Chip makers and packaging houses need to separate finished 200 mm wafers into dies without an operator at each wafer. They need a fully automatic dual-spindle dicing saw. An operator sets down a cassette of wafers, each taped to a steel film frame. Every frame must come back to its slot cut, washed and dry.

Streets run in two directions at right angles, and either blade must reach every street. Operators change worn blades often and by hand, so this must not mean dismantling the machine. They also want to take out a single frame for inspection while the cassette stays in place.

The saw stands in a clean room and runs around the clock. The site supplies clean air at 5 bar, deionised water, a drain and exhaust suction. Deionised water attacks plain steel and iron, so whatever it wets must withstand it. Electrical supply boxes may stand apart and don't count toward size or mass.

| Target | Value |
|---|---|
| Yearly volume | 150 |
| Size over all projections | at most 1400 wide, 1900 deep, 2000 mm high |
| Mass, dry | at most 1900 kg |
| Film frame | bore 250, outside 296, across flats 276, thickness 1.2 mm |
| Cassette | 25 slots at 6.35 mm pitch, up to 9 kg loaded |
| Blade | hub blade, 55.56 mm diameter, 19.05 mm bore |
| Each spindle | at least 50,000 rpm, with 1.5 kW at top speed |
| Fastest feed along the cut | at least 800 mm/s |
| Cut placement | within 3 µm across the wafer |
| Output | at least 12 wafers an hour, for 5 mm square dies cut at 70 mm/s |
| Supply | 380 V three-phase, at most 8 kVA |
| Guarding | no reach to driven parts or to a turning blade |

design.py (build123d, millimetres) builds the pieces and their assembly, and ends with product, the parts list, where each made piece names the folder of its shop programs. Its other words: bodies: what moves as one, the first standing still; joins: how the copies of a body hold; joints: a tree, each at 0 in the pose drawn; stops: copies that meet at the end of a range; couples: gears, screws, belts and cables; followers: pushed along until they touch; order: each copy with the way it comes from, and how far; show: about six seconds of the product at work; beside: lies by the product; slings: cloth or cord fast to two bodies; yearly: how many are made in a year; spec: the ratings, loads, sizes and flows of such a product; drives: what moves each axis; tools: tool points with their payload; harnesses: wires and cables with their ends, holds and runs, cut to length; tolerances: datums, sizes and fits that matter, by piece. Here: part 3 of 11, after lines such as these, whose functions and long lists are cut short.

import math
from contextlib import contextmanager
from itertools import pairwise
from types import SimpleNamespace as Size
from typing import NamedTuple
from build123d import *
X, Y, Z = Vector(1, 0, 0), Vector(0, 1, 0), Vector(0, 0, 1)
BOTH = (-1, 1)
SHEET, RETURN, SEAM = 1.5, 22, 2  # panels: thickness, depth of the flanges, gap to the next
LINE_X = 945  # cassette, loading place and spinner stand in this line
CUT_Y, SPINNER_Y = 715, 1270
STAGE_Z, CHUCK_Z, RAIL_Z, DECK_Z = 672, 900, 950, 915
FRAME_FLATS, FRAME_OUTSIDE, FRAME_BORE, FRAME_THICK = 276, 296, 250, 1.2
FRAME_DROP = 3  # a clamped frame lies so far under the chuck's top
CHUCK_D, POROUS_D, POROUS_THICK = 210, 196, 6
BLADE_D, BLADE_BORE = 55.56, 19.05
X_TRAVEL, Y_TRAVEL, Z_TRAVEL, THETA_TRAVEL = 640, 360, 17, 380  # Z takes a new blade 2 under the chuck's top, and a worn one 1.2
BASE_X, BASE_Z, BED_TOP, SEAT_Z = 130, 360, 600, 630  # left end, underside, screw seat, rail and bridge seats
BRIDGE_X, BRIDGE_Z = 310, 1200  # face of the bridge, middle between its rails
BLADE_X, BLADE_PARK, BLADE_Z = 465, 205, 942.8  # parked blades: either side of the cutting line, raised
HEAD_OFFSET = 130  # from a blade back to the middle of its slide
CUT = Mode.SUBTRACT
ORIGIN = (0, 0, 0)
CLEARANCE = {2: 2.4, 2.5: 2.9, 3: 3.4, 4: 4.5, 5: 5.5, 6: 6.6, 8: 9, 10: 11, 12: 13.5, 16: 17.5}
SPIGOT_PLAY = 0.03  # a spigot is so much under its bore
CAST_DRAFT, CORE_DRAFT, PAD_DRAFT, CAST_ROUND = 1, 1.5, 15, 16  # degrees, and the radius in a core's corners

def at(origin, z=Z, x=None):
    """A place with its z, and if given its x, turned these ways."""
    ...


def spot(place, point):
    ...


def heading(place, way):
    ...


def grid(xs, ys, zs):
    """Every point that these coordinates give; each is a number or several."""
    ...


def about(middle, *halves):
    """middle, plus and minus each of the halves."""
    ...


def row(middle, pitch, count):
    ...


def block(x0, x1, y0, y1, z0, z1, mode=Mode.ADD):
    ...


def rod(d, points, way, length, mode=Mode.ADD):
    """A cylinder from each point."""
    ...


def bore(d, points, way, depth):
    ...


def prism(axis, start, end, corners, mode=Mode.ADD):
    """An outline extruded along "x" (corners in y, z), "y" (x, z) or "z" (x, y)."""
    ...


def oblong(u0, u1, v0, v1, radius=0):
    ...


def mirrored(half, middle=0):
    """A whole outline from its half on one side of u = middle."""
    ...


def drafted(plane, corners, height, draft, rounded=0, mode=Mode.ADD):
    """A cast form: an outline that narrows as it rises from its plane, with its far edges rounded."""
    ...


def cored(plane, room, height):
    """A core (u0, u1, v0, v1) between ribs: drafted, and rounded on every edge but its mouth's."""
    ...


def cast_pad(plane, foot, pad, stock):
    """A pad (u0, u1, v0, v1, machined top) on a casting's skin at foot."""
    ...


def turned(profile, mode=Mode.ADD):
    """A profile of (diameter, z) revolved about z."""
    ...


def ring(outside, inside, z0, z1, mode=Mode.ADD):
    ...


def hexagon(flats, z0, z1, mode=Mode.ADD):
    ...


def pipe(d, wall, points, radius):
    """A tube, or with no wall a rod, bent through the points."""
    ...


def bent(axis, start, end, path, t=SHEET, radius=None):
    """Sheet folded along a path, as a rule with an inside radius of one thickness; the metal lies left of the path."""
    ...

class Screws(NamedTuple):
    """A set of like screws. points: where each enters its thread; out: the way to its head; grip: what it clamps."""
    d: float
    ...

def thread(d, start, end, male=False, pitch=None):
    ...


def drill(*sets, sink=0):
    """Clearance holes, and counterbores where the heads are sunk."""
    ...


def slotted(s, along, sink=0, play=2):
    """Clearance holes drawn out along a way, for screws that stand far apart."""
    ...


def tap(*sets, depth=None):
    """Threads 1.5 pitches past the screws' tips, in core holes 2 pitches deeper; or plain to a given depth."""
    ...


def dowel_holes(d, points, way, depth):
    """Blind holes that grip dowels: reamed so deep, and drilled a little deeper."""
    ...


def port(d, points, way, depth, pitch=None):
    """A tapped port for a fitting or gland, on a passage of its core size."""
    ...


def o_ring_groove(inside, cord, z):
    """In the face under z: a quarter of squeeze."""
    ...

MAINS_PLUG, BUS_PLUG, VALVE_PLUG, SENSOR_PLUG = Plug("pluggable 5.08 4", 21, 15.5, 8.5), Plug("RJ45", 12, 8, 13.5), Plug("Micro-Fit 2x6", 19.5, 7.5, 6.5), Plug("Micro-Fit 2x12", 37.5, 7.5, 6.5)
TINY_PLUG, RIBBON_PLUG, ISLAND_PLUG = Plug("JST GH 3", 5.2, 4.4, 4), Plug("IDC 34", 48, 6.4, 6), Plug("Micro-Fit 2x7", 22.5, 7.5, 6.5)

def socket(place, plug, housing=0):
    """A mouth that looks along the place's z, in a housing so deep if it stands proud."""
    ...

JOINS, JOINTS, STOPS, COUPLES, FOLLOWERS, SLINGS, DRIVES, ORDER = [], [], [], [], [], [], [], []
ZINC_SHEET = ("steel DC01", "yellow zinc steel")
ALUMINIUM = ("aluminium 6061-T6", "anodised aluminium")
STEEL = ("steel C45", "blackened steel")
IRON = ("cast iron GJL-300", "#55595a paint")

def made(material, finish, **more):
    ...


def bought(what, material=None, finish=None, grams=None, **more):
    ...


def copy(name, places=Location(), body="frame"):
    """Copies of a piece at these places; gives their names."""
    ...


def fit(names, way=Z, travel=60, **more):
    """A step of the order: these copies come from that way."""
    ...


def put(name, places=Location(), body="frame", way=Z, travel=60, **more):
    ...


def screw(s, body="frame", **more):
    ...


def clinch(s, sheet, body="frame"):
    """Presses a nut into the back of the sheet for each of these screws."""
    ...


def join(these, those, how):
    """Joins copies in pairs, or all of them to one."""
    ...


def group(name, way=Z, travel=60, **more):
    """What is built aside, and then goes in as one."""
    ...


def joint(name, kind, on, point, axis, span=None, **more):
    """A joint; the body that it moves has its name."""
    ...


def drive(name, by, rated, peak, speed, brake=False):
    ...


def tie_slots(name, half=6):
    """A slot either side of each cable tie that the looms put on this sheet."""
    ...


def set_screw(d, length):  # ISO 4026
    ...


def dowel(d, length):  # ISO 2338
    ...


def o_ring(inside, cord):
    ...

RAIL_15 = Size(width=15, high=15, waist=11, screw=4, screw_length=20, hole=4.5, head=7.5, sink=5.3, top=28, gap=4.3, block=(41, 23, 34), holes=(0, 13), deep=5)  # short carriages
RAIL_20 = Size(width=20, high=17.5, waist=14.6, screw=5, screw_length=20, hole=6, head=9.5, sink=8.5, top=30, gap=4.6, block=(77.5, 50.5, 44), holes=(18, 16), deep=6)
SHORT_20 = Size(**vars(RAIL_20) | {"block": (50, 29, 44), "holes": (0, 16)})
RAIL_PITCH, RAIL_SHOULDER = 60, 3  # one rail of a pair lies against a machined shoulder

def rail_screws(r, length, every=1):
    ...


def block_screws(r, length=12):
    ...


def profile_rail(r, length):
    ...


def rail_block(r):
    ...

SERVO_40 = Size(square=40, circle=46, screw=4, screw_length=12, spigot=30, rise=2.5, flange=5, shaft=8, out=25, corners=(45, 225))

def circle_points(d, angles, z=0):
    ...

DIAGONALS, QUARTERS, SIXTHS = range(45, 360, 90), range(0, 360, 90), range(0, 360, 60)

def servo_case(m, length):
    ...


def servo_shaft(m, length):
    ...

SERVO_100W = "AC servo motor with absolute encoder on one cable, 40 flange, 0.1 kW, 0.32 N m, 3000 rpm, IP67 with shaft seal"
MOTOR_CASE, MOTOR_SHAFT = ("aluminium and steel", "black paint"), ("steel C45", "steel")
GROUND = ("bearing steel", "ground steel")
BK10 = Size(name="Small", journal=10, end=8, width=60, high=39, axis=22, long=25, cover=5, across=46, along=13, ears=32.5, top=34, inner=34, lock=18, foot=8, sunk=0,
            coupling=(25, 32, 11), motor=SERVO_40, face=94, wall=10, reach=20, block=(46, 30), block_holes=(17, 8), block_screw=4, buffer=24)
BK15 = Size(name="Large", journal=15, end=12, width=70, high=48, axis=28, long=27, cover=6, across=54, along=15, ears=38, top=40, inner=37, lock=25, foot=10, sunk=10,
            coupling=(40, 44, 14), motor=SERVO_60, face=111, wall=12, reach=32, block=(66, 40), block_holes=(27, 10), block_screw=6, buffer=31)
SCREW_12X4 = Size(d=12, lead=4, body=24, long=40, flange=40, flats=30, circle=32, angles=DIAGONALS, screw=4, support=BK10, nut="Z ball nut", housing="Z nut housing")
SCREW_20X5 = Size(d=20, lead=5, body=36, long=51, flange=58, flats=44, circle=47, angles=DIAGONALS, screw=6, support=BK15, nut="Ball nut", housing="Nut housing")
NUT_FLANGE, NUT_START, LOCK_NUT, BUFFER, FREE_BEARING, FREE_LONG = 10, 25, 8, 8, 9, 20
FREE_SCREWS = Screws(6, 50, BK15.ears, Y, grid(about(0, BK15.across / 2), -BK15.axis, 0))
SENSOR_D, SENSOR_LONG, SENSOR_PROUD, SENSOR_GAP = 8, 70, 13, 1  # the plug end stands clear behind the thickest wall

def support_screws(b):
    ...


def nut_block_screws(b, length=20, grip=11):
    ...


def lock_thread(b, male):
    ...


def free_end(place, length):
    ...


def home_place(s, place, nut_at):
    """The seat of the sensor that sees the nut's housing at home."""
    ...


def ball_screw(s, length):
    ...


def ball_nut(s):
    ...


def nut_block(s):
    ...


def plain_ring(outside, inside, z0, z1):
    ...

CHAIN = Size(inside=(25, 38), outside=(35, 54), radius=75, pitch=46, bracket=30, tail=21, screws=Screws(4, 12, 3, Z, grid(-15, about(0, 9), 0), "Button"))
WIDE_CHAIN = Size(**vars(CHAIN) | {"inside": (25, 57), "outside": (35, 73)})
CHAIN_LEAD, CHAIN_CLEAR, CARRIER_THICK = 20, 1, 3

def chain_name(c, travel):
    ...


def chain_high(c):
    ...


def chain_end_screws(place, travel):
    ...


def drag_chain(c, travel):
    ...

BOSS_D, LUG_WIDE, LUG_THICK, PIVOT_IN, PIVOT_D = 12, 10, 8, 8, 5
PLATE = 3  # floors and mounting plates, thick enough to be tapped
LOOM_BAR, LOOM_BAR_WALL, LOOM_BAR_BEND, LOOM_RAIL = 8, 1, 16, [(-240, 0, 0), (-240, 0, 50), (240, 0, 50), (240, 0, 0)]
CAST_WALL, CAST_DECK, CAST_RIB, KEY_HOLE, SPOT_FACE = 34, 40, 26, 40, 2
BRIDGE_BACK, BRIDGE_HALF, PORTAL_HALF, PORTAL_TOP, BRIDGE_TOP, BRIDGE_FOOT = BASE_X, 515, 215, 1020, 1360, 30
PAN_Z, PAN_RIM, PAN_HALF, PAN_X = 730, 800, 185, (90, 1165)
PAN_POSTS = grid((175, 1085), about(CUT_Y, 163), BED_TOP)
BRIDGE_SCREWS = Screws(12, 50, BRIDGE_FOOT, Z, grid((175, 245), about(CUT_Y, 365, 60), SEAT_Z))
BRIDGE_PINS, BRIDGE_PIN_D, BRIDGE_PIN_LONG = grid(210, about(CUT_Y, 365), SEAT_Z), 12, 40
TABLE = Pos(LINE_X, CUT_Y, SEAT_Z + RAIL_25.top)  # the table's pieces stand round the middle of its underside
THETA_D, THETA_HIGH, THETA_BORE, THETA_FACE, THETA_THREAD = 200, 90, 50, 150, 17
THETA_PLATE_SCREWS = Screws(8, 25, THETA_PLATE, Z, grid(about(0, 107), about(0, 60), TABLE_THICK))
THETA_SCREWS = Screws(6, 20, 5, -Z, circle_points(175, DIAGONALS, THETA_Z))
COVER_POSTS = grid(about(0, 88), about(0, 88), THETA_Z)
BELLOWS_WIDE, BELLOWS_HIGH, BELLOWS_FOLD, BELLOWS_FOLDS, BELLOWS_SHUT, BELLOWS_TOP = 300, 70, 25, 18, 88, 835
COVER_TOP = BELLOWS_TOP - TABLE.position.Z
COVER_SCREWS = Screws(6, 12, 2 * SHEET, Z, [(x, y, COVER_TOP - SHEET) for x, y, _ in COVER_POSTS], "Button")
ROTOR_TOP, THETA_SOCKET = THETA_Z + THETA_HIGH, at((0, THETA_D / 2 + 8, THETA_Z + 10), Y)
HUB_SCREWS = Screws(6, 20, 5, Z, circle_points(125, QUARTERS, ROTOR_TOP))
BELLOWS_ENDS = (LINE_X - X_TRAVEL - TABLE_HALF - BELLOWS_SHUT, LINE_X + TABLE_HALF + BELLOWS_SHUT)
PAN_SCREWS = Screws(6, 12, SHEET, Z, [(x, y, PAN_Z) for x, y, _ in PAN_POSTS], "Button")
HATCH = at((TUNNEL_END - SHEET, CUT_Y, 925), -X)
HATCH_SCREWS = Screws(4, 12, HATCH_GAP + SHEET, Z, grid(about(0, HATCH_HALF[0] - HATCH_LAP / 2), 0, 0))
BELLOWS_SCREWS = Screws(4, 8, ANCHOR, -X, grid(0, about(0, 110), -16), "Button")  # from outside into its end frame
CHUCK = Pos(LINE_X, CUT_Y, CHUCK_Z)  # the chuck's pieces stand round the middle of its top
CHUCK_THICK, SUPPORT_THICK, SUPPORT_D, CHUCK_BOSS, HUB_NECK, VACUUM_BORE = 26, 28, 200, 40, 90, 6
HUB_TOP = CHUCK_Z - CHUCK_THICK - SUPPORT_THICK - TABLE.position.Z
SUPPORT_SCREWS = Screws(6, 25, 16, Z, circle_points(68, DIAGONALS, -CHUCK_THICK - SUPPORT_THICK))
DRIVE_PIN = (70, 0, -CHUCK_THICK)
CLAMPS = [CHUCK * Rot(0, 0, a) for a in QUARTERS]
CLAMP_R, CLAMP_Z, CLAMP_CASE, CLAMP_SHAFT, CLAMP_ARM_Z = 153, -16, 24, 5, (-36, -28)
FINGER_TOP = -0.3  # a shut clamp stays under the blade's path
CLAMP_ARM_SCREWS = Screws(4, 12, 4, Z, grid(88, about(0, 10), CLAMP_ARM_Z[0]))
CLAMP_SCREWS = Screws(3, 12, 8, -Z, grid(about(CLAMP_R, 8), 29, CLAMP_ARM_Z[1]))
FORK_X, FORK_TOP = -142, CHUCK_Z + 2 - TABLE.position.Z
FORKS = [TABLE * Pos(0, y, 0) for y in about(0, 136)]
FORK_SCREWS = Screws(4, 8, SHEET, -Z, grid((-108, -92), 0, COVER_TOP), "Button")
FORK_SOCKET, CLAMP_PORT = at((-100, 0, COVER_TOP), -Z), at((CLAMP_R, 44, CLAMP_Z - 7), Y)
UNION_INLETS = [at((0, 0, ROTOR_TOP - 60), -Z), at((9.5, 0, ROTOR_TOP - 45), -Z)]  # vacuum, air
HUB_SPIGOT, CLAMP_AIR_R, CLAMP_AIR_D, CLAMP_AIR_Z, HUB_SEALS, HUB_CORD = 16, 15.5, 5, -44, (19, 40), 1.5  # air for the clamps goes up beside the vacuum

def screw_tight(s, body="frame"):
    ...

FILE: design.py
@made("stainless steel 303", "stainless steel")
def make_chuck_hub():
    low, spigot, pilot = ROTOR_TOP - 4, THETA_BORE - SPIGOT_PLAY, HUB_SPIGOT - SPIGOT_PLAY
    with BuildPart() as part:
        turned([(VACUUM_BORE, low), (spigot - 1, low), (spigot, low + 0.5), (spigot, ROTOR_TOP), (THETA_FACE - 6, ROTOR_TOP), (THETA_FACE - 6, ROTOR_TOP + 12),
                (HUB_NECK, ROTOR_TOP + 12, 2), (HUB_NECK, HUB_TOP), (pilot, HUB_TOP), (pilot, HUB_TOP + 3.5), (pilot - 1, HUB_TOP + 4), (VACUUM_BORE, HUB_TOP + 4)])
        drill(HUB_SCREWS, sink=8)
        tap(SUPPORT_SCREWS.on(TABLE.inverse() * CHUCK))
        port(10, (0, 0, low), Z, 12, pitch=1)  # for the rotary union
        bore(CLAMP_AIR_D, (CLAMP_AIR_R, 0, low), Z, HUB_TOP - low)
        ring(2 * CLAMP_AIR_R + CLAMP_AIR_D + 0.4, 2 * CLAMP_AIR_R - CLAMP_AIR_D - 0.4, HUB_TOP - 2, HUB_TOP, CUT)
        for inside in HUB_SEALS:
            o_ring_groove(inside, HUB_CORD, HUB_TOP)
    return part.part


@bought(f"ORING {HUB_SEALS[0]}x{HUB_CORD}", "rubber NBR")
def make_hub_inner_seal():
    return o_ring(HUB_SEALS[0], HUB_CORD)


@bought(f"ORING {HUB_SEALS[1]}x{HUB_CORD}", "rubber NBR")
def make_hub_outer_seal():
    return o_ring(HUB_SEALS[1], HUB_CORD)


UNION = "rotary union for vacuum and air, two passages, M10 x 1 with sealed face"


@bought(UNION, "stainless steel", "stainless steel", 30, threads=[thread(10, (0, 0, ROTOR_TOP - 4), (0, 0, ROTOR_TOP + 4), True, 1)])
def make_rotary_union_stem():
    with BuildPart() as part:
        rod(10, (0, 0, ROTOR_TOP + 4), -Z, 38)
        hexagon(41, ROTOR_TOP - 10, ROTOR_TOP - 4)
        ring(2 * CLAMP_AIR_R + CLAMP_AIR_D, 2 * CLAMP_AIR_R - CLAMP_AIR_D, ROTOR_TOP - 6, ROTOR_TOP - 4, CUT)  # the air comes out here
        rod(18, (0, 0, ROTOR_TOP - 24), Z, 6)  # its bearing
        bore(VACUUM_BORE, (0, 0, ROTOR_TOP + 4), -Z, 38)
    return part.part


@bought(UNION, "brass", "nickel", 90)
def make_rotary_union():
    with BuildPart() as part:
        turned([(VACUUM_BORE, ROTOR_TOP - 60), (12, ROTOR_TOP - 60), (12, ROTOR_TOP - 45), (26, ROTOR_TOP - 45), (26, ROTOR_TOP - 10), (10.1, ROTOR_TOP - 10), (10.1, ROTOR_TOP - 34), (VACUUM_BORE, ROTOR_TOP - 34)])
        bore(18.1, (0, 0, ROTOR_TOP - 24), Z, 6)
        bore(4, UNION_INLETS[1].position, Z, 10)
    return part.part


@made("stainless steel 303", "ground stainless steel")
def make_chuck_support():
    top, low = -CHUCK_THICK, -CHUCK_THICK - SUPPORT_THICK
    with BuildPart() as part:
        turned([(VACUUM_BORE, low + 5), (HUB_SPIGOT, low + 5), (HUB_SPIGOT, low + 0.6), (HUB_SPIGOT + 1.2, low), (130, low), (130, low - 9), (140, low - 9), (SUPPORT_D, low + 2), (SUPPORT_D, top),  # a skirt sheds the water
                (CHUCK_BOSS + 2, top), (CHUCK_BOSS, top - 1), (CHUCK_BOSS, top - 9), (VACUUM_BORE, top - 9)])
        ring(120, 112, top - 1, top, CUT)  # suction groove that holds the chuck down
        block(0, 58, -2, 2, top - 1, top, CUT)
        with Locations((0, 0, CLAMP_ARM_Z[0])), PolarLocations(SUPPORT_D / 2, 4):
            Box(44, 2 * SUPPORT_D, 20, align=(Align.CENTER, Align.CENTER, Align.MIN), mode=CUT)
        drill(SUPPORT_SCREWS, sink=SUPPORT_THICK)
        tap(CLAMP_ARM_SCREWS.on(*[Rot(0, 0, a) for a in QUARTERS]))
        dowel_holes(PIVOT_D, DRIVE_PIN, -Z, 5)
        for x, y, _ in circle_points(2, QUARTERS):  # air to the clamps
            out = Vector(x, y, 0)
            bore(10, out * SUPPORT_D / 2 + Z * CLAMP_AIR_Z, -out, 0.5)
            port(5, out * SUPPORT_D / 2 + Z * CLAMP_AIR_Z, -out, SUPPORT_D / 2 - CLAMP_AIR_R + 2)
            bore(2.5, out * CLAMP_AIR_R + Z * low, Z, CLAMP_AIR_Z - low)
    return part.part


def porous_seat():
    """The recess of a porous plate under z = 0, with ring and cross grooves to the middle."""
    bore(POROUS_D, ORIGIN, -Z, POROUS_THICK)
    for d in (60, 120, 176):
        ring(d + 4, d - 4, -POROUS_THICK - 1.5, -POROUS_THICK, CUT)
    with Locations((0, 0, -POROUS_THICK)), PolarLocations(0, 2, angular_range=180):
        Box(176, 4, 3, mode=CUT)


@made("stainless steel 303", "ground stainless steel")
def make_chuck_body():  # wafer chuck 200
    boss = CHUCK_BOSS - SPIGOT_PLAY
    with BuildPart() as part:
        turned([(0, 0), (CHUCK_D - 2, 0), (CHUCK_D, -1), (CHUCK_D, -CHUCK_THICK), (boss, -CHUCK_THICK), (boss, -CHUCK_THICK - 7), (boss - 2, -CHUCK_THICK - 8), (0, -CHUCK_THICK - 8)])
        porous_seat()
        bore(20, ORIGIN, -Z, POROUS_THICK + 1.5)
        Hole(VACUUM_BORE / 2)
        bore(PIVOT_D + 0.1, DRIVE_PIN, Z, 7)
    return part.part


@made("ceramic Al2O3", "#b08a55 ceramic")
def make_porous_plate():  # 60 % pores of 10 to 25 micron
    with BuildPart() as part:
        rod(POROUS_D - 0.1, ORIGIN, -Z, POROUS_THICK)
    return part.part


@bought("ISO2338 5x10")
def make_dowel_pin():
    return dowel(PIVOT_D, 10)


@made(*ALUMINIUM)
def make_clamp_arm():
    low, top = CLAMP_ARM_Z
    with BuildPart() as part:
        prism("z", low, top, [(79, -20), (CLAMP_R + 12, -20, 3), (CLAMP_R + 12, 44, 3), (120, 44, 3), (100, 20, 10), (79, 20)])
        block(FRAME_BORE / 2, FRAME_FLATS / 2, -20, 20, top, -FRAME_DROP)  # film frame 200 lies here
        drill(CLAMP_ARM_SCREWS, sink=5)
        drill(CLAMP_SCREWS)
    return part.part


CLAMP_ACTUATOR = "pneumatic vane actuator size 10, 90 degrees, spring return, 0.15 N m"


@bought(CLAMP_ACTUATOR, "aluminium", "anodised aluminium", 42, threads=CLAMP_SCREWS.threads(6))
def make_clamp_actuator():
    with BuildPart() as part:
        prism("y", 14, 44, oblong(*about(CLAMP_R, CLAMP_CASE / 2), *about(CLAMP_Z, CLAMP_CASE / 2), 2))
        bore(CLAMP_SHAFT + 0.1, (CLAMP_R, 14, CLAMP_Z), Y, 26)
        bore(4, CLAMP_PORT.position, -Y, 8)
        tap(CLAMP_SCREWS, depth=6)
    return part.part


@bought(CLAMP_ACTUATOR, "stainless steel", "stainless steel", 8)
def make_clamp_actuator_shaft():
    with BuildPart() as part:
        rod(CLAMP_SHAFT, (CLAMP_R, -12, CLAMP_Z), Y, 52)
    return part.part


@made("stainless steel 303", "stainless steel")
def make_clamp_finger():
    under = FRAME_THICK - FRAME_DROP
    with BuildPart() as part:
        prism("y", -12, 12, [(FRAME_BORE / 2 + 3, under), (CLAMP_R - 6, under, 4.5), (CLAMP_R - 6, CLAMP_Z - 6, 3), (CLAMP_R + 6, CLAMP_Z - 6, 3), (CLAMP_R + 6, CLAMP_Z + 3), (CLAMP_R - 3, FINGER_TOP), (FRAME_BORE / 2 + 3, FINGER_TOP)])
        bore(CLAMP_SHAFT, (CLAMP_R, -12, CLAMP_Z), Y, 24)
        bore(3, (CLAMP_R, 0, CLAMP_Z), X, 6)  # M3
    return part.part


@bought("ISO4026 M3x4", finish="stainless steel")
def make_finger_set_screw():
    return set_screw(3, 4)


@bought("blade height sensor, optical fork with amplifier, 24 V, on its foot", "stainless steel", "stainless steel", 110, threads=FORK_SCREWS.threads(6))
def make_blade_height_sensor():
    with BuildPart() as part:
        prism("y", -9, 9, [(-85, COVER_TOP), (-85, COVER_TOP + 6), (FORK_X + 7, COVER_TOP + 6, 2), (FORK_X + 7, FORK_TOP), (FORK_X - 7, FORK_TOP), (FORK_X - 7, COVER_TOP + 2), (-118, COVER_TOP + 2), (-118, COVER_TOP)])
        block(FORK_X - 7, FORK_X + 7, -4, 4, FORK_TOP - 8, FORK_TOP, CUT)
        socket(FORK_SOCKET, TINY_PLUG)
        tap(FORK_SCREWS, depth=6)
    return part.part


put("Pan post", [Pos(p) for p in PAN_POSTS], travel=15)
with group("pan", turn={"at": (PAN_X[1], CUT_Y, PAN_Z), "axis": Y, "angle": 10}, path=[(-60, 0, 10), Z * 200, X * -1200]):
    pan = put("Drain pan")
    join(put("Pan upstand", [Pos(sum(BELLOWS_ENDS) / 2, CUT_Y, 0) * Rot(0, 0, a) for a in (0, 180)]), pan, "weld")
    ANCHORS = [Pos(x, CUT_Y, BELLOWS_TOP) * Rot(0, 0, a) for x, a in zip(BELLOWS_ENDS, (0, 180))]
    join(put("Bellows anchor", ANCHORS) + put("Pan end", way=X) + put("Splash tunnel"), pan, "weld")
    with group("tunnel end", -X):
        tunnel_end = put("Tunnel end")
        clinch(HATCH_SCREWS.on(HATCH), tunnel_end)
    join(tunnel_end, ["Splash tunnel-1"], "weld")
screw_tight(PAN_SCREWS)
with group("theta unit"):
    theta_motor = fit(copy("Theta motor", TABLE, "x axis") + copy("Theta motor rotor", TABLE, "theta"))
    put("Theta plate", TABLE, "x axis", -Z)
    screw(THETA_SCREWS.on(TABLE), "x axis")
screw(THETA_PLATE_SCREWS.on(TABLE), "x axis")
put("Table cover post", [TABLE * Pos(p) for p in COVER_POSTS], "x axis", travel=15)
joint("theta", "hinge", "x axis", (LINE_X, CUT_Y, CHUCK_Z), Z, [-100, THETA_TRAVEL - 100])
drive("theta", theta_motor, 20, 60, 360)
with group("chuck hub", travel=80):
    put("Chuck hub", TABLE, "theta")
    fit(copy("Rotary union stem", TABLE, "theta") + copy("Rotary union", TABLE, "x axis"), -Z, 15)
screw(HUB_SCREWS.on(TABLE), "theta")
with group("table cover", travel=100):
    join(put("Table cover", TABLE, "x axis"), put("Table cover collar", TABLE, "x axis"), "weld")
    put("Blade height sensor", FORKS, "x axis")
    screw(FORK_SCREWS.on(*FORKS), "x axis")
table_flanges = put("Bellows table flange", TABLE * Rot(0, 0, 180), "x axis", -X, 50) + put("Bellows table flange", TABLE, "x axis", X, 50)
screw_tight(COVER_SCREWS.on(TABLE), "x axis")
for side, anchor, table_flange in zip(("Left", "Right"), ANCHORS, table_flanges):
    anchor_frame = put("Bellows end frame", anchor, path=[heading(anchor, X) * (300 if side == "Left" else 50), Z * 100])
    screw(BELLOWS_SCREWS.on(anchor))
    folds = put(f"{side} bellows", anchor, in_place="opened")
    join(anchor_frame + [table_flange], folds, "glue")  # vulcanised on by their maker
    SLINGS.append(folds + ["frame", "x axis"])
for kind in ("Hub inner seal", "Hub outer seal"):
    put(kind, TABLE * Pos(0, 0, HUB_TOP - 0.375 * HUB_CORD), "theta")
support = put("Chuck support", CHUCK, "theta")
screw(SUPPORT_SCREWS.on(CHUCK), "theta")
join(put("Dowel pin", CHUCK * Pos(DRIVE_PIN) * Pos(0, 0, -5), "theta"), support, "press")
for k, place in enumerate(CLAMPS):
    clamp = f"clamp {k + 1}"
    with group(clamp):
        put("Clamp arm", place, "theta")
        actuator = fit(copy("Clamp actuator", place, "theta") + copy("Clamp actuator shaft", place, clamp))
        screw(CLAMP_SCREWS.on(place), "theta")
        put("Clamp finger", place, clamp, heading(place, -Y))
        put("Finger set screw", place * at((CLAMP_R + CLAMP_SHAFT / 2 + 4, 0, CLAMP_Z), X), clamp, heading(place, X), 6)
    screw(CLAMP_ARM_SCREWS.on(place), "theta")
    joint(clamp, "hinge", "theta", spot(place, (CLAMP_R, 0, CLAMP_Z)), heading(place, Y), [0, 90])
    drive(clamp, actuator, 0.15, 0.15, 180)
with group("chuck table"):  # bonded first; then rim and plate are ground and lapped as one face, flat and parallel to the underside within 0.005
    chuck_body = put("Chuck body", CHUCK, "theta")
    join(put("Porous plate", CHUCK, "theta"), chuck_body, "glue")
join(chuck_body, support, "rests")

# ---------------------------------------------------------------- bridge, Y and Z axes
Y_RAIL_LONG, Y_RAIL_HALF, Y_BLOCK_HALF, Y_SCREW_LONG, Y_SCREW_HALF, RECESS, RECESS_HALF = 880, 110, 42, 440, 42, 40, 86
Y_RAILS = [at((BRIDGE_X, CUT_Y, z), X, Y) for z in about(BRIDGE_Z, Y_RAIL_HALF)]
Y_RAIL_SCREWS = rail_screws(RAIL_20, Y_RAIL_LONG).on(*Y_RAILS)
HEADS = (1, -1)  # the way along y that each spindle points: front, rear
SLIDES = [Pos(BRIDGE_X + RAIL_20.top, CUT_Y - s * (BLADE_PARK + HEAD_OFFSET), BRIDGE_Z) for s in HEADS]  # a slide's pieces stand round the middle of its back
Y_NUTS = [at((-BK15.reach, -s * BK15.block[1] / 2, -s * Y_SCREW_HALF), Y * s, Z * s) for s in HEADS]
Y_SCREWS = [slide * nut * Pos(0, 0, -NUT_START) for slide, nut in zip(SLIDES, Y_NUTS)]
Y_TABLE_HALF, Y_TABLE_THICK, Y_TABLE_WEB, Y_TABLE_Z = 80, 40, 18, (-140, 150)

Y_BLOCK_SCREWS = block_screws(SHORT_20, 16).on(*[at(p, X, Y) for p in grid(-RAIL_20.top, about(0, Y_BLOCK_HALF), about(0, Y_RAIL_HALF))])
Z_RAIL_LONG, Z_RAIL_HALF, Z_BLOCKS, Z_SCREW_LONG = 160, 55, about(Z_TRAVEL / 2, 49), 85
Z_RAILS = [at((Y_TABLE_THICK, y, 0), X, Z) for y in about(0, Z_RAIL_HALF)]
Z_SCREW = at((Y_TABLE_WEB + BK10.axis + BK10.foot, 0, 55), -Z, Y)
Z_TABLE_X, Z_TABLE_THICK, Z_TABLE_UNDER = Y_TABLE_THICK + RAIL_15.top, 16, -125
Z_FACE = Z_TABLE_X + Z_TABLE_THICK
Z_BLOCK_SCREWS = block_screws(RAIL_15).on(*[rail * Pos(x, 0, 0) for rail in Z_RAILS for x in Z_BLOCKS])
Z_NUT_SCREWS = nut_block_screws(BK10, 16, 9).on(Z_SCREW * Pos(0, 0, NUT_START))
SPINDLE_D, SPINDLE_TOP, SPINDLE_UNDER = 80, 33, 24.5  # the housing is flat below, to pass over the wafer
HANGER_X, HANGER_Z = BLADE_X - BRIDGE_X - RAIL_20.top, BLADE_Z + SPINDLE_TOP - BRIDGE_Z
HANGER_HALF, HANGER_THICK, HANGER_RIB, HANGER_TOP = 50, 14, 16, -60
HANGER_SCREWS = Screws(8, 25, HANGER_THICK, X, grid(Z_FACE, about(0, 28), (-110, -75)))
# The blade is set parallel to X by turning the spindle about one dowel, with two opposed screws that pinch the other: 0.4 degrees each way.
YAW_PINS, YAW_PIN_D, YAW_ROOM, YAW_SCREW = [(HANGER_X + s * 8, s * -42, HANGER_Z) for s in (1, -1)], 4, 1, 4
YAW_POINT = Vector(YAW_PINS[1]) + Z * HANGER_THICK / 2
SPINDLE_SCREWS = Screws(6, 25, HANGER_THICK, Z, grid(about(HANGER_X, 15), about(0, 28), HANGER_Z))
SCOPE = Pos(530 - BRIDGE_X - RAIL_20.top, -HEAD_OFFSET - 10, CHUCK_Z + 35 - BRIDGE_Z)  # tip of the objective, on the rear slide
SCOPE_HALF, SCOPE_ARM_Z, CAMERA_SOCKET = 22, (-125, -75), Pos(0, 0, 262)
SCOPE_BOX, SLEEVE_D, SLEEVE_BORE = 140, 44, 38
SLEEVE_PORT, SLEEVE_SCREW = at((-SLEEVE_D / 2, 0, 128), -X), at((0, -SLEEVE_BORE / 2 - 4, 136.5), -Y)
SCOPE_ARM_SCREWS = Screws(6, 25, 14, X, grid(Z_FACE, -63, (-113, -87)))
SCOPE_SCREWS = Screws(5, 20, 12, Y, grid(about(SCOPE.position.X, 13), SCOPE.position.Y + SCOPE_HALF, (-113, -87))[::3])
SCALE_LONG, SCALE_Z = 900, BRIDGE_Z + 134
SCALE_SCREWS = Screws(4, 20, 12, X, grid(BRIDGE_X, row(CUT_Y, SCALE_LONG / 2 - 10, 3), SCALE_Z + 10))
READER_SCREWS = Screws(4, 20, 13, X, grid(0, about(0, 10), SCALE_Z + 8 - BRIDGE_Z))
BAY_Z = PAN_RIM + 3
BAY_SCREWS = Screws(5, 12, SHEET, X, grid(BRIDGE_X, about(CUT_Y, 245), (850, 990)), "Button")
BRIDGE_SKIN, RECESS_SKIN, BRIDGE_SPARE = BRIDGE_X - 6, BRIDGE_X - RECESS - 6, 7
Y_HOMES, Y_FREE_ENDS = [home_place(SCREW_20X5, place, NUT_START) for place in Y_SCREWS], [free_end(place, Y_SCREW_LONG) for place in Y_SCREWS]
BAY_PADS = [(*about(y, 10), *about(z, 10), x) for x, y, z in BAY_SCREWS.points]
RECESS_PADS = [(*about(p.Y, long / 2 + 2), *about(p.Z, wide / 2 + 2), p.X) for place, home, far in zip(Y_SCREWS, Y_HOMES, Y_FREE_ENDS) for p, long, wide in (
    (spot(place, (0, -BK15.axis - BK15.foot, -BK15.face / 2)), BK15.face, BK15.width), (home.position, 16, 16), (spot(far, (0, -BK15.axis, 0)), FREE_LONG, BK15.width))]
Y_RAIL_EDGE = Y_RAILS[0].position.Z - RAIL_20.width / 2
LEGS_Y, LEG_ROOM = about(CUT_Y, (PORTAL_HALF + BRIDGE_HALF) / 2), (BRIDGE_HALF - PORTAL_HALF) / 2 - CAST_WALL
BRIDGE_ROOMS = [(*about(y, LEG_ROOM), *zs, BRIDGE_SKIN - CAST_WALL) for y in LEGS_Y for zs in ((SEAT_Z + BRIDGE_FOOT + 3, 840), (840 + CAST_RIB, PORTAL_TOP + 6))]
BRIDGE_ROOMS += [(*about(y, 85), *zs, RECESS_SKIN - CAST_WALL) for y in row(CUT_Y, 170 + CAST_RIB, 5) for zs in ((PORTAL_TOP + CAST_WALL, BRIDGE_Z - CAST_RIB / 2), (BRIDGE_Z + CAST_RIB / 2, BRIDGE_TOP - CAST_WALL))]
SCREW_LEDGES = [oblong(*about(y, 95), SEAT_Z + BRIDGE_FOOT, SEAT_Z + BRIDGE_FOOT + 40, 16) for y in LEGS_Y]  # machined for the screws' heads
LEDGE_END = BRIDGE_SCREWS.points[-1][0] + 13
EYE_SCREWS = Screws(16, 27, 0, Z, grid(200, about(CUT_Y, 294), BRIDGE_TOP))
Y_CHAIN_X, CARRIER_Y = 270, 57
Y_CHAINS = [at((Y_CHAIN_X, slide.position.Y + s * (CARRIER_Y - CHAIN.bracket / 2 + Y_TRAVEL / 2), BRIDGE_TOP), Z, Y * -s) for slide, s in zip(SLIDES, HEADS)]
Y_CARRIERS = [slide * Pos(0, s * CARRIER_Y, 0) for slide, s in zip(SLIDES, HEADS)]
HEAD_BAR = [(Y_TABLE_THICK + CARRIER_THICK, 0, 300), (130, 0, 300), (130, 0, 10)]
CARRIER_SCREWS = Screws(5, 12, CARRIER_THICK, X, grid(Y_TABLE_THICK, about(0, 12), Y_TABLE_Z[1] - 9), "Button")


def head_roof_screws(s):
    return Screws(5, 12, PLATE, Y * -s, grid((10, 30), -s * Y_TABLE_HALF, -Y_RAIL_HALF), "Button")


def bridge_shell(stock=0):
    """The bridge's outside as it is cast, with stock on the seats; feet and top are cut to height afterwards."""
    face, (low, high) = BRIDGE_X + stock, about(BRIDGE_Z, RECESS_HALF)
    seats, beyond = BRIDGE_Z - Y_RAIL_HALF - 22, BRIDGE_X + 10
    with BuildPart() as part:
        portal = mirrored([(PORTAL_HALF, PORTAL_TOP, 20), (PORTAL_HALF, SEAT_Z - BRIDGE_SPARE, 5), (BRIDGE_HALF, SEAT_Z - BRIDGE_SPARE, 5), (BRIDGE_HALF, BRIDGE_TOP + BRIDGE_SPARE, 24)], CUT_Y)
        drafted(Plane.YZ.offset(BRIDGE_BACK), portal, face - BRIDGE_BACK, CAST_DRAFT)
        prism("y", *about(CUT_Y, BRIDGE_HALF), [(BRIDGE_SKIN, BED_TOP), (beyond, BED_TOP), (beyond, seats + 6), (BRIDGE_SKIN, seats - 4, 4)], CUT)
        prism("y", *about(CUT_Y, BRIDGE_HALF), [(beyond, low - 2), (beyond, high + 2), (RECESS_SKIN, high, 6), (RECESS_SKIN, low, 6)], CUT)  # the two screws lie here
        for skin, pads in ((BRIDGE_SKIN, BAY_PADS), (RECESS_SKIN, RECESS_PADS)):
            for pad in pads:
                cast_pad(Plane.YZ, skin, pad, stock)
    return part.part


def bridge_cores():
    """Legs and beam are cored from the back, between ribs."""
    with BuildPart() as part:
        for *room, floor in BRIDGE_ROOMS:
            cored(Plane.YZ.offset(BRIDGE_BACK), room, floor - BRIDGE_BACK)
    return part.part


@made(*IRON)
def make_bridge():
    with BuildPart() as part:
        add(bridge_shell())
        add(bridge_cores(), mode=CUT)
        block(BRIDGE_BACK, BRIDGE_X, *about(CUT_Y, BRIDGE_HALF), SEAT_Z, BRIDGE_TOP, Mode.INTERSECT)
        block(BRIDGE_X, BRIDGE_X + RAIL_SHOULDER, *about(CUT_Y, Y_RAIL_LONG / 2), Y_RAIL_EDGE - 6, Y_RAIL_EDGE)
        for ledge in SCREW_LEDGES:
            prism("x", BRIDGE_BACK, LEDGE_END, ledge, CUT)
        drill(BRIDGE_SCREWS)
        bore(BRIDGE_PIN_D + SPIGOT_PLAY, BRIDGE_PINS, Z, BRIDGE_FOOT)
        tap(Y_RAIL_SCREWS, SCALE_SCREWS, BAY_SCREWS, EYE_SCREWS, CHAIN.screws.on(*Y_CHAINS), support_screws(BK15).on(*Y_SCREWS), FREE_SCREWS.on(*Y_FREE_ENDS))
        bore(SENSOR_D, [home.position for home in Y_HOMES], -X, SENSOR_LONG)
    return part.part


@bought(f"ISO2338 {BRIDGE_PIN_D}x{BRIDGE_PIN_LONG}")
def make_bridge_dowel():
    return dowel(BRIDGE_PIN_D, BRIDGE_PIN_LONG)


@bought(chain_name(WIDE_CHAIN, Y_TRAVEL), "pa6 glass filled", "black plastic", 480)
def make_y_drag_chain():
    return drag_chain(WIDE_CHAIN, Y_TRAVEL)


@made(*ZINC_SHEET)
def make_y_chain_carrier():
    top, end = BRIDGE_TOP + chain_high(CHAIN) + CHAIN_CLEAR - BRIDGE_Z, Y_CHAIN_X - WIDE_CHAIN.outside[1] / 2 - SLIDES[0].position.X
    with BuildPart() as part:
        bent("y", -20, 20, [(end, top), (Y_TABLE_THICK, top), (Y_TABLE_THICK, Y_TABLE_Z[1] - 17)], CARRIER_THICK)
        for y in about(0, 20):  # room for the Z motor's plug
            prism("x", Y_TABLE_THICK, Y_TABLE_THICK + CARRIER_THICK, oblong(*about(y, 9), 240, 268, 5), CUT)
        drill(CARRIER_SCREWS)
        tap(chain_end_screws(Y_CARRIERS[0].inverse() * Y_CHAINS[0], Y_TRAVEL), depth=CARRIER_THICK)
        tie_slots("Y chain carrier")
    return part.part


@made("mild steel S235", "yellow zinc steel")
def make_head_loom_bar():
    with BuildPart() as part:
        pipe(LOOM_BAR, LOOM_BAR_WALL, HEAD_BAR, LOOM_BAR_BEND)
    return part.part


MEDIUM_GUIDE = "profile rail and carriage 20, short, preloaded, 7.2 kN"
SMALL_GUIDE = "profile rail and carriage 15, short, cut to length, 5.4 kN"
FINE_BALL_SCREW = "ground ball screw and nut 20 x 5, ends machined to length, 15.2 kN"
Z_BALL_SCREW = f"ground ball screw and nut 12 x 4, thread {Z_SCREW_LONG} long, 8.8 kN"
SMALL_MOTOR = SERVO_100W + ", brake 0.32 N m"
Y_SCALE = f"glass linear scale {SCALE_LONG} long with two reading heads, 0.1 micron"


@bought(MEDIUM_GUIDE, *GROUND, 1945)
def make_y_rail():
    return profile_rail(RAIL_20, Y_RAIL_LONG)


@bought(MEDIUM_GUIDE, *GROUND, 170, threads=block_screws(SHORT_20).threads(SHORT_20.deep))
def make_medium_rail_block():  # both Y axes and the elevator
    return rail_block(SHORT_20)


@bought(FINE_BALL_SCREW, *GROUND, 1100, threads=lock_thread(BK15, True))
def make_y_ball_screw():
    return ball_screw(SCREW_20X5, Y_SCREW_LONG)


@bought(FINE_BALL_SCREW, *GROUND, 338)
def make_ball_nut():  # both Y axes and the elevator
    return ball_nut(SCREW_20X5)


@made(*STEEL)
def make_nut_housing():
    return nut_block(SCREW_20X5)


@bought(Y_SCALE, "aluminium and glass", "aluminium", 700)
def make_y_scale():
    with BuildPart() as part:
        block(BRIDGE_X, BRIDGE_X + 18, *about(CUT_Y, SCALE_LONG / 2), SCALE_Z, SCALE_Z + 20)
        slotted(SCALE_SCREWS, Y, sink=6)
    return part.part


@bought(Y_SCALE, "aluminium", "black paint", 30, threads=READER_SCREWS.threads(9))
def make_y_scale_head():
    with BuildPart() as part:
        block(18.5 - RAIL_20.top, 0, -20, 20, SCALE_Z - BRIDGE_Z, SCALE_Z + 16 - BRIDGE_Z)
        tap(READER_SCREWS, depth=9)
    return part.part


@made("cast iron GJL-300", "ground steel")
def make_y_table():
    with BuildPart() as part:
        prism("x", 0, Y_TABLE_THICK, oblong(*about(0, Y_TABLE_HALF), *Y_TABLE_Z, 6))
        block(Y_TABLE_WEB, Y_TABLE_THICK, *about(0, BK10.width / 2 + 3), *Y_TABLE_Z, CUT)
        block(Y_TABLE_THICK, Y_TABLE_THICK + RAIL_SHOULDER, Z_RAIL_HALF + RAIL_15.width / 2, Y_TABLE_HALF, *about(0, Z_RAIL_LONG / 2))
        drill(Y_BLOCK_SCREWS, READER_SCREWS, *[nut_block_screws(BK15).on(nut) for nut in Y_NUTS], sink=Y_TABLE_THICK)
        tap(rail_screws(RAIL_15, Z_RAIL_LONG).on(*Z_RAILS), support_screws(BK10).on(Z_SCREW), CARRIER_SCREWS.on(*[Pos(0, y, 0) for y in about(0, CARRIER_Y)]))
        tap(*[head_roof_screws(s) for s in HEADS])
    return part.part


@bought(SMALL_GUIDE, *GROUND, 232)
def make_z_rail():
    return profile_rail(RAIL_15, Z_RAIL_LONG)


@bought(SMALL_GUIDE, *GROUND, 100, threads=block_screws(RAIL_15).threads(RAIL_15.deep))
def make_small_rail_block():  # both Z axes and the three arms
    return rail_block(RAIL_15)


@bought(Z_BALL_SCREW, *GROUND, 105, threads=lock_thread(BK10, True))
def make_z_ball_screw():
    return ball_screw(SCREW_12X4, Z_SCREW_LONG)


@bought(Z_BALL_SCREW, *GROUND, 137)
def make_z_ball_nut():
    return ball_nut(SCREW_12X4)


@made(*STEEL)
def make_z_nut_housing():
    return nut_block(SCREW_12X4)


@bought(SMALL_MOTOR, *MOTOR_CASE, 640)
def make_small_motor():  # both Z axes and the wash arm
    return servo_case(SERVO_40, 115)


@bought(SMALL_MOTOR, *MOTOR_SHAFT, 60)
def make_small_motor_shaft():
    return servo_shaft(SERVO_40, 115)


@made("cast iron GJL-300", "ground steel")
def make_z_table():
    with BuildPart() as part:
        prism("x", Z_TABLE_X, Z_FACE, oblong(*about(0, 76), Z_TABLE_UNDER, 75, 6))
        drill(Z_BLOCK_SCREWS, Z_NUT_SCREWS, sink=Z_TABLE_THICK)
        tap(HANGER_SCREWS, SCOPE_ARM_SCREWS, depth=Z_TABLE_THICK)
    return part.part


@made(*ALUMINIUM)
def make_spindle_hanger():
    back, foot, toe = Z_FACE + HANGER_THICK, HANGER_Z + HANGER_THICK, HANGER_X + 25
    with BuildPart() as part:
        prism("y", *about(0, HANGER_HALF), [(Z_FACE, HANGER_Z), (toe, HANGER_Z), (toe, foot), (back, foot, 6.5), (back, HANGER_TOP), (Z_FACE, HANGER_TOP)])
        prism("y", *about(0, HANGER_RIB / 2), [(back, HANGER_Z), (toe, HANGER_Z), (toe, foot), (toe - 12, foot, 6.5), (back, HANGER_TOP)])
        block(Z_FACE - RAIL_SHOULDER, Z_FACE, *about(0, HANGER_HALF), Z_TABLE_UNDER - 8, Z_TABLE_UNDER)  # this ledge levels it on the Z table's edge
        drill(HANGER_SCREWS)
        bore(YAW_PIN_D + SPIGOT_PLAY, YAW_PINS[0], Z, HANGER_THICK)
        bore(YAW_PIN_D + 1.5 * YAW_ROOM, YAW_PINS[1], Z, HANGER_THICK)
        bore(SPINDLE_SCREWS.d + YAW_ROOM, SPINDLE_SCREWS.points, Z, HANGER_THICK)
        for s in BOTH:
            bore(YAW_SCREW, YAW_POINT, X * s, 10)  # M4
            bore(CLEARANCE[YAW_SCREW], YAW_POINT + X * s * 10, X * s, HANGER_HALF)
    return part.part


@made(*ALUMINIUM)
def make_microscope_arm():
    x, y = SCOPE.position.X + SCOPE_HALF, SCOPE.position.Y + SCOPE_HALF
    with BuildPart() as part:
        prism("z", *SCOPE_ARM_Z, [(Z_FACE, -HANGER_HALF - 2), (Z_FACE, y, 10), (x, y), (x, y + 12), (Z_FACE + 14, y + 12, 20), (Z_FACE + 14, -HANGER_HALF - 2)])
        drill(SCOPE_ARM_SCREWS, SCOPE_SCREWS)
    return part.part


@bought("alignment microscope with camera and ring light, 6 W over its network lead", "aluminium and glass", "black paint", 850, threads=SCOPE_SCREWS.on(SCOPE.inverse()).threads(10))
def make_microscope():
    with BuildPart() as part:
        turned([(12, 0), (28, 0), (36, 10), (36, 26), (26, 26), (26, SCOPE_BOX - 7), (SLEEVE_BORE - 0.1, SCOPE_BOX - 7), (SLEEVE_BORE - 0.1, SCOPE_BOX), (0, SCOPE_BOX), (0, 4), (12, 4)])
        prism("z", SCOPE_BOX, 200, oblong(*about(0, SCOPE_HALF), *about(0, SCOPE_HALF), 3))
        rod(28, (0, 0, 200), Z, 20)
        block(-15, 15, -15, 15, 220, CAMERA_SOCKET.position.Z)
        socket(CAMERA_SOCKET, BUS_PLUG)
        tap(SCOPE_SCREWS.on(SCOPE.inverse()), depth=10)
    return part.part


@made(*ALUMINIUM)
def make_microscope_hood():  # clean air leaves by its mouth: it keeps the spray off the lens, and blows the wafer dry under it
    with BuildPart() as part:
        turned([(12, -10), (SLEEVE_D - 6, -10), (SLEEVE_D, -7), (SLEEVE_D, SCOPE_BOX), (SLEEVE_BORE, SCOPE_BOX), (SLEEVE_BORE, -7), (12, -7)])
        bore(5, SLEEVE_PORT.position, X, 5)  # M5
        bore(3, SLEEVE_SCREW.position, Y, 6)  # M3
    return part.part


# ---------------------------------------------------------------- air spindle: the blade lies on z = 0, the nose points to +z, y is up
SPINDLES = [at((BLADE_X, CUT_Y - s * BLADE_PARK, BLADE_Z), Y * s, X * -s) for s in HEADS]
NOSE, CASE_FRONT, CASE_REAR, SPINDLE_END = -14, -24, -244, -288
GASKET, GASKET_GAP, CAP_SPIGOT, CASE_LAND = 1, 0.8, 2, 38
CASE_BORE, JOURNAL, AIR_GAP, COLLAR_D, COLLAR_Z = 42, 24, 0.015, 36, (-78, -70)
REAR_BEARING_END, STATOR_Z, STATOR_BORE, ROTOR_D, ROTOR_SEAT, TAIL_D = -122, (-195, -137), 23, 22, 14, 10
YOKE_BORE, WINDING_HEAD, MAGNET_OUTSIDE, BOND = 32, 10, 20.4, 0.04  # a slotless two-pole motor, which runs without cogging
# A third journal behind the motor lifts the first critical speed over the top speed. The sleeves' seats are ground in line:
# the rear and tail sleeves are shrunk in, the front one is a lapped and match-marked push fit that the cap clamps, so that the shaft comes out again.
# All three go in with stock in their bores, which are then honed in line on one stepped mandrel: the sizes here are those in the housing.
TAIL_SEAT, TAIL_START, TAIL_JOURNAL, SHRINK, PUSH_FIT = 43, -212, ROTOR_SEAT - BOND, 0.02, 0.002
TAIL_ROWS, LEAD_PASSAGE = (-220, -236), (0, 14, CASE_REAR)
SLEEVE_SHRINK = 0.04  # the rotor's sleeve is shrunk on, and keeps the magnet in compression
TAPER = ((13, -10), (10, 5))  # of the nose: diameter, z
BLADE_SEAT = ((BLADE_BORE - 0.01, 3), (BLADE_BORE - 0.01, 0), (47, 0))
GALLERY_D, WATER_X, WATER_Y, PLUG_D, LINK_D = 5, 30, 10, 3, 6
AIR_GALLERY, WATER_GALLERIES = (0, 27, CASE_REAR), grid(about(0, WATER_X), about(0, WATER_Y), CASE_REAR)
JET_ROWS, JET_D, THRUST_JET_D, JET_GROOVE = (-33, -64, -84, -115), 0.4, 0.6, 29  # the finest drills
AIR_FEEDS, AIR_VENTS = (*JET_ROWS[1:3], TAIL_ROWS[0]), (sum(COLLAR_Z) / 2, REAR_BEARING_END - 6, TAIL_START + 4)
CAP_POINTS = grid(about(0, 16), 26, 0) + grid(about(0, 24), -18, 0)
FRONT_CAP_SCREWS = Screws(4, 12, 5.5, Z, [(x, y, CASE_FRONT) for x, y, _ in CAP_POINTS])
REAR_CAP_SCREWS = Screws(4, 35, 28, -Z, [(x, y, CASE_REAR) for x, y, _ in CAP_POINTS])
GUARD_HALF, GUARD_TOP, GUARD_PIVOT, GUARD_OPEN = 14, 46, (-34, 38), 90
GUARD_SCREWS = Screws(4, 35, 2 * GUARD_HALF, Z, grid(about(0, 16), 38, NOSE))
BRUSH_Z, BRUSH_D, AIR_PORT_Z, CABLE_PORT_Z, WATER_LINK_Z = -254, 8, -252, -268, -282
CAP_ROOM, CAP_FLOOR = 32, CABLE_PORT_Z - 8
# The housing is earthed. The shaft floats on air, and the brushes sit in insulating holders: through them the blade senses the chuck.
SPINDLE_EARTH = Screws(3, 8, 1, Z, [(0, -3.5, CAP_FLOOR)], "Button")
NOSE_END, NOSE_KEY, NOSE_KEY_DEEP = 13.7, 4, 4  # a hexagon key holds the shaft while a pin spanner turns either nut
NOZZLE_D, NOZZLE_Y, NOZZLE_X, NOZZLE_Z = 4, 10.5, -44, -22


def spindle_body(z0, z1):
    rod(SPINDLE_D, (0, 0, z0), Z, z1 - z0)
    block(*about(0, SPINDLE_D), -SPINDLE_UNDER, SPINDLE_TOP, z0, z1, Mode.INTERSECT)


@made("stainless steel 303", "stainless steel")
def make_spindle_housing():
    with BuildPart() as part:
        spindle_body(CASE_REAR, CASE_FRONT)
        turned([(0, CASE_FRONT), (CASE_BORE + 1, CASE_FRONT), (CASE_BORE, CASE_FRONT - 0.5), (CASE_BORE, REAR_BEARING_END), (CASE_LAND, REAR_BEARING_END),  # bearings and stator stop on the land
                (CASE_LAND, STATOR_Z[1]), (CASE_BORE, STATOR_Z[1]), (CASE_BORE, TAIL_START), (TAIL_SEAT, TAIL_START), (TAIL_SEAT, CASE_REAR + 0.5), (TAIL_SEAT + 1, CASE_REAR), (0, CASE_REAR)], CUT)
        bore(GALLERY_D, AIR_GALLERY, Z, AIR_FEEDS[0] + 4 - CASE_REAR)
        bore(PLUG_D, grid(0, SPINDLE_TOP, AIR_FEEDS), -Y, SPINDLE_TOP)  # feed the bearings; plugged outside
        bore(GALLERY_D, WATER_GALLERIES, Z, -CASE_REAR)
        bore(3.5, grid(0, 0, AIR_VENTS), -Y, SPINDLE_UNDER)  # spent air
        tap(FRONT_CAP_SCREWS, REAR_CAP_SCREWS, SPINDLE_SCREWS.on(SPINDLES[0].inverse() * SLIDES[0]))
        dowel_holes(YAW_PIN_D, [spot(SPINDLES[0].inverse() * SLIDES[0], p) for p in YAW_PINS], -Y, 6)
    return part.part


@made("rubber EPDM", "black rubber")
def make_spindle_gasket():
    with BuildPart() as part:
        spindle_body(*about(0, GASKET / 2))
        Hole(TAIL_SEAT / 2)
        for d, points in ((GALLERY_D, [AIR_GALLERY, *WATER_GALLERIES]), (CLEARANCE[4], CAP_POINTS)):
            bore(d, [(x, y, -GASKET / 2) for x, y, _ in points], Z, GASKET)
    return part.part


@bought("ribbed sealing plug 3 x 3 for a drilled hole, stainless", "stainless steel", "stainless steel", 0.2)
def make_gallery_plug():
    with BuildPart() as part:
        rod(PLUG_D + 0.12, ORIGIN, -Z, 3)
    return part.part


def air_bearing(outside, z0, z1, rows, thrust):
    """A bronze sleeve: a slot feeds the groove behind each row of jets, and the nearer groove the jets of the thrust face."""
    near = min(rows, key=lambda z: abs(z - thrust))
    with BuildPart() as part:
        ring(outside, JOURNAL, z0, z1)
        prism("y", CASE_BORE / 2 - 2.5, outside / 2, oblong(-2.5, 2.5, min(rows) - 1.5, max(rows) + 1.5, 2.2), CUT)
        for z in rows:
            ring(outside, JET_GROOVE, z - 2, z + 2, CUT)
            for x, y, _ in circle_points(2, SIXTHS):
                bore(JET_D, (0, 0, z), Vector(x, y, 0), CASE_BORE / 2)
        bore(THRUST_JET_D, circle_points(31, range(30, 360, 60), thrust), Z if near > thrust else -Z, abs(near - thrust))
    return part.part


@made("bronze CuSn12", "bronze")
def make_front_air_bearing():
    return air_bearing(CASE_BORE - PUSH_FIT, COLLAR_Z[1] + AIR_GAP, CASE_FRONT - CAP_SPIGOT, JET_ROWS[:2], COLLAR_Z[1] + AIR_GAP)


@made("bronze CuSn12", "bronze")
def make_rear_air_bearing():
    return air_bearing(CASE_BORE + SHRINK, REAR_BEARING_END, COLLAR_Z[0] - AIR_GAP, JET_ROWS[2:], COLLAR_Z[0] - AIR_GAP)


@made("bronze CuSn12", "bronze")
def make_tail_air_bearing():
    outside, groove = TAIL_SEAT + SHRINK, TAIL_SEAT - 5
    with BuildPart() as part:
        ring(outside, TAIL_JOURNAL + 2 * AIR_GAP, CASE_REAR, TAIL_START)
        prism("y", groove / 2 + 0.5, outside / 2, oblong(-2.5, 2.5, TAIL_ROWS[1] - 1.5, TAIL_ROWS[0] + 1.5, 2.2), CUT)
        for z in TAIL_ROWS:
            ring(outside, groove, z - 2, z + 2, CUT)
            for x, y, _ in circle_points(2, SIXTHS):
                out = Vector(x, y, 0)
                floor = out * (TAIL_JOURNAL / 2 + 2.5) + Z * z
                bore(2, floor, out, outside / 2)
                with Locations(Plane(floor, z_dir=-out)):
                    Cone(1, 0, 0.6, align=(Align.CENTER, Align.CENTER, Align.MIN), mode=CUT)
                bore(JET_D, (0, 0, z), out, outside / 2)
        bore(6.5, LEAD_PASSAGE, Z, TAIL_START - CASE_REAR)  # for the motor's leads
    return part.part


@made("stainless steel 303", "ground stainless steel")
def make_thrust_spacer():
    with BuildPart() as part:
        ring(CASE_BORE - 0.05, COLLAR_D + 1, COLLAR_Z[0] - AIR_GAP, COLLAR_Z[1] + AIR_GAP)
        bore(3.5, (0, 0, AIR_VENTS[0]), -Y, CASE_BORE)
    return part.part


NOSE_THREAD, HUB_THREAD = (8, (0, 0, 7), (0, 0, 13)), (18, (0, 0, 4.5), (0, 0, 8))


def spindle_shaft():
    journal, seat, shoulder = JOURNAL - 2 * AIR_GAP, ROTOR_SEAT - BOND, CASE_FRONT - CAP_SPIGOT - 1
    with BuildPart() as part:
        turned([(0, NOSE_END), (6.6, NOSE_END), (8, 13), (8, 7), (6.6, 7), (6.6, TAPER[1][1]), *TAPER[::-1], (12.4, TAPER[0][1]), (12.4, TAPER[0][1] - 1.5), (18, TAPER[0][1] - 1.5), (18, shoulder), (journal - 1, shoulder), (journal, shoulder - 1),
                (journal, COLLAR_Z[1] + 2), (JOURNAL - 1, COLLAR_Z[1] + 2), (JOURNAL - 1, COLLAR_Z[1]), (COLLAR_D, COLLAR_Z[1]),  # the wheel runs out in reliefs
                (COLLAR_D, COLLAR_Z[0]), (JOURNAL - 1, COLLAR_Z[0]), (JOURNAL - 1, COLLAR_Z[0] - 2), (journal, COLLAR_Z[0] - 2),
                (journal, REAR_BEARING_END - 1), (journal - 1, REAR_BEARING_END - 2), (20, REAR_BEARING_END - 2, 1), (20, STATOR_Z[1]), (ROTOR_SEAT - 1, STATOR_Z[1]), (ROTOR_SEAT - 1, STATOR_Z[1] - 2), (seat, STATOR_Z[1] - 2),
                (seat, CASE_REAR - 1), (TAIL_D, CASE_REAR - 3), (TAIL_D, BRUSH_Z - 5), (TAIL_D - 2, BRUSH_Z - 6), (0, BRUSH_Z - 6)])
        bore(NOSE_KEY, (0, 0, NOSE_END), -Z, NOSE_KEY_DEEP + 1)
        hexagon(NOSE_KEY + 0.05, NOSE_END - NOSE_KEY_DEEP, NOSE_END, CUT)
    return part.part


# Both blades turn one way, so the rear spindle has left-hand threads: the cut tightens the nuts of each.
@made("stainless steel 420", "ground steel", threads=[thread(*NOSE_THREAD, True, 1)])
def make_spindle_shaft():
    return spindle_shaft()


@made("stainless steel 420", "ground steel", threads=[thread(*NOSE_THREAD, True, 1)])
def make_left_hand_spindle_shaft():
    return spindle_shaft()


@made("magnet SmCo", "grey steel")
def make_spindle_rotor_magnet():
    return plain_ring(MAGNET_OUTSIDE + SLEEVE_SHRINK, ROTOR_SEAT, *STATOR_Z)


@made("titanium grade 5", "grey steel")
def make_rotor_sleeve():  # keeps the magnet whole at 60,000 rpm
    return plain_ring(ROTOR_D, MAGNET_OUTSIDE, *STATOR_Z)


@made("electrical steel NO20", "grey steel")
def make_spindle_stator():
    return plain_ring(CASE_BORE - BOND, YOKE_BORE, *STATOR_Z)
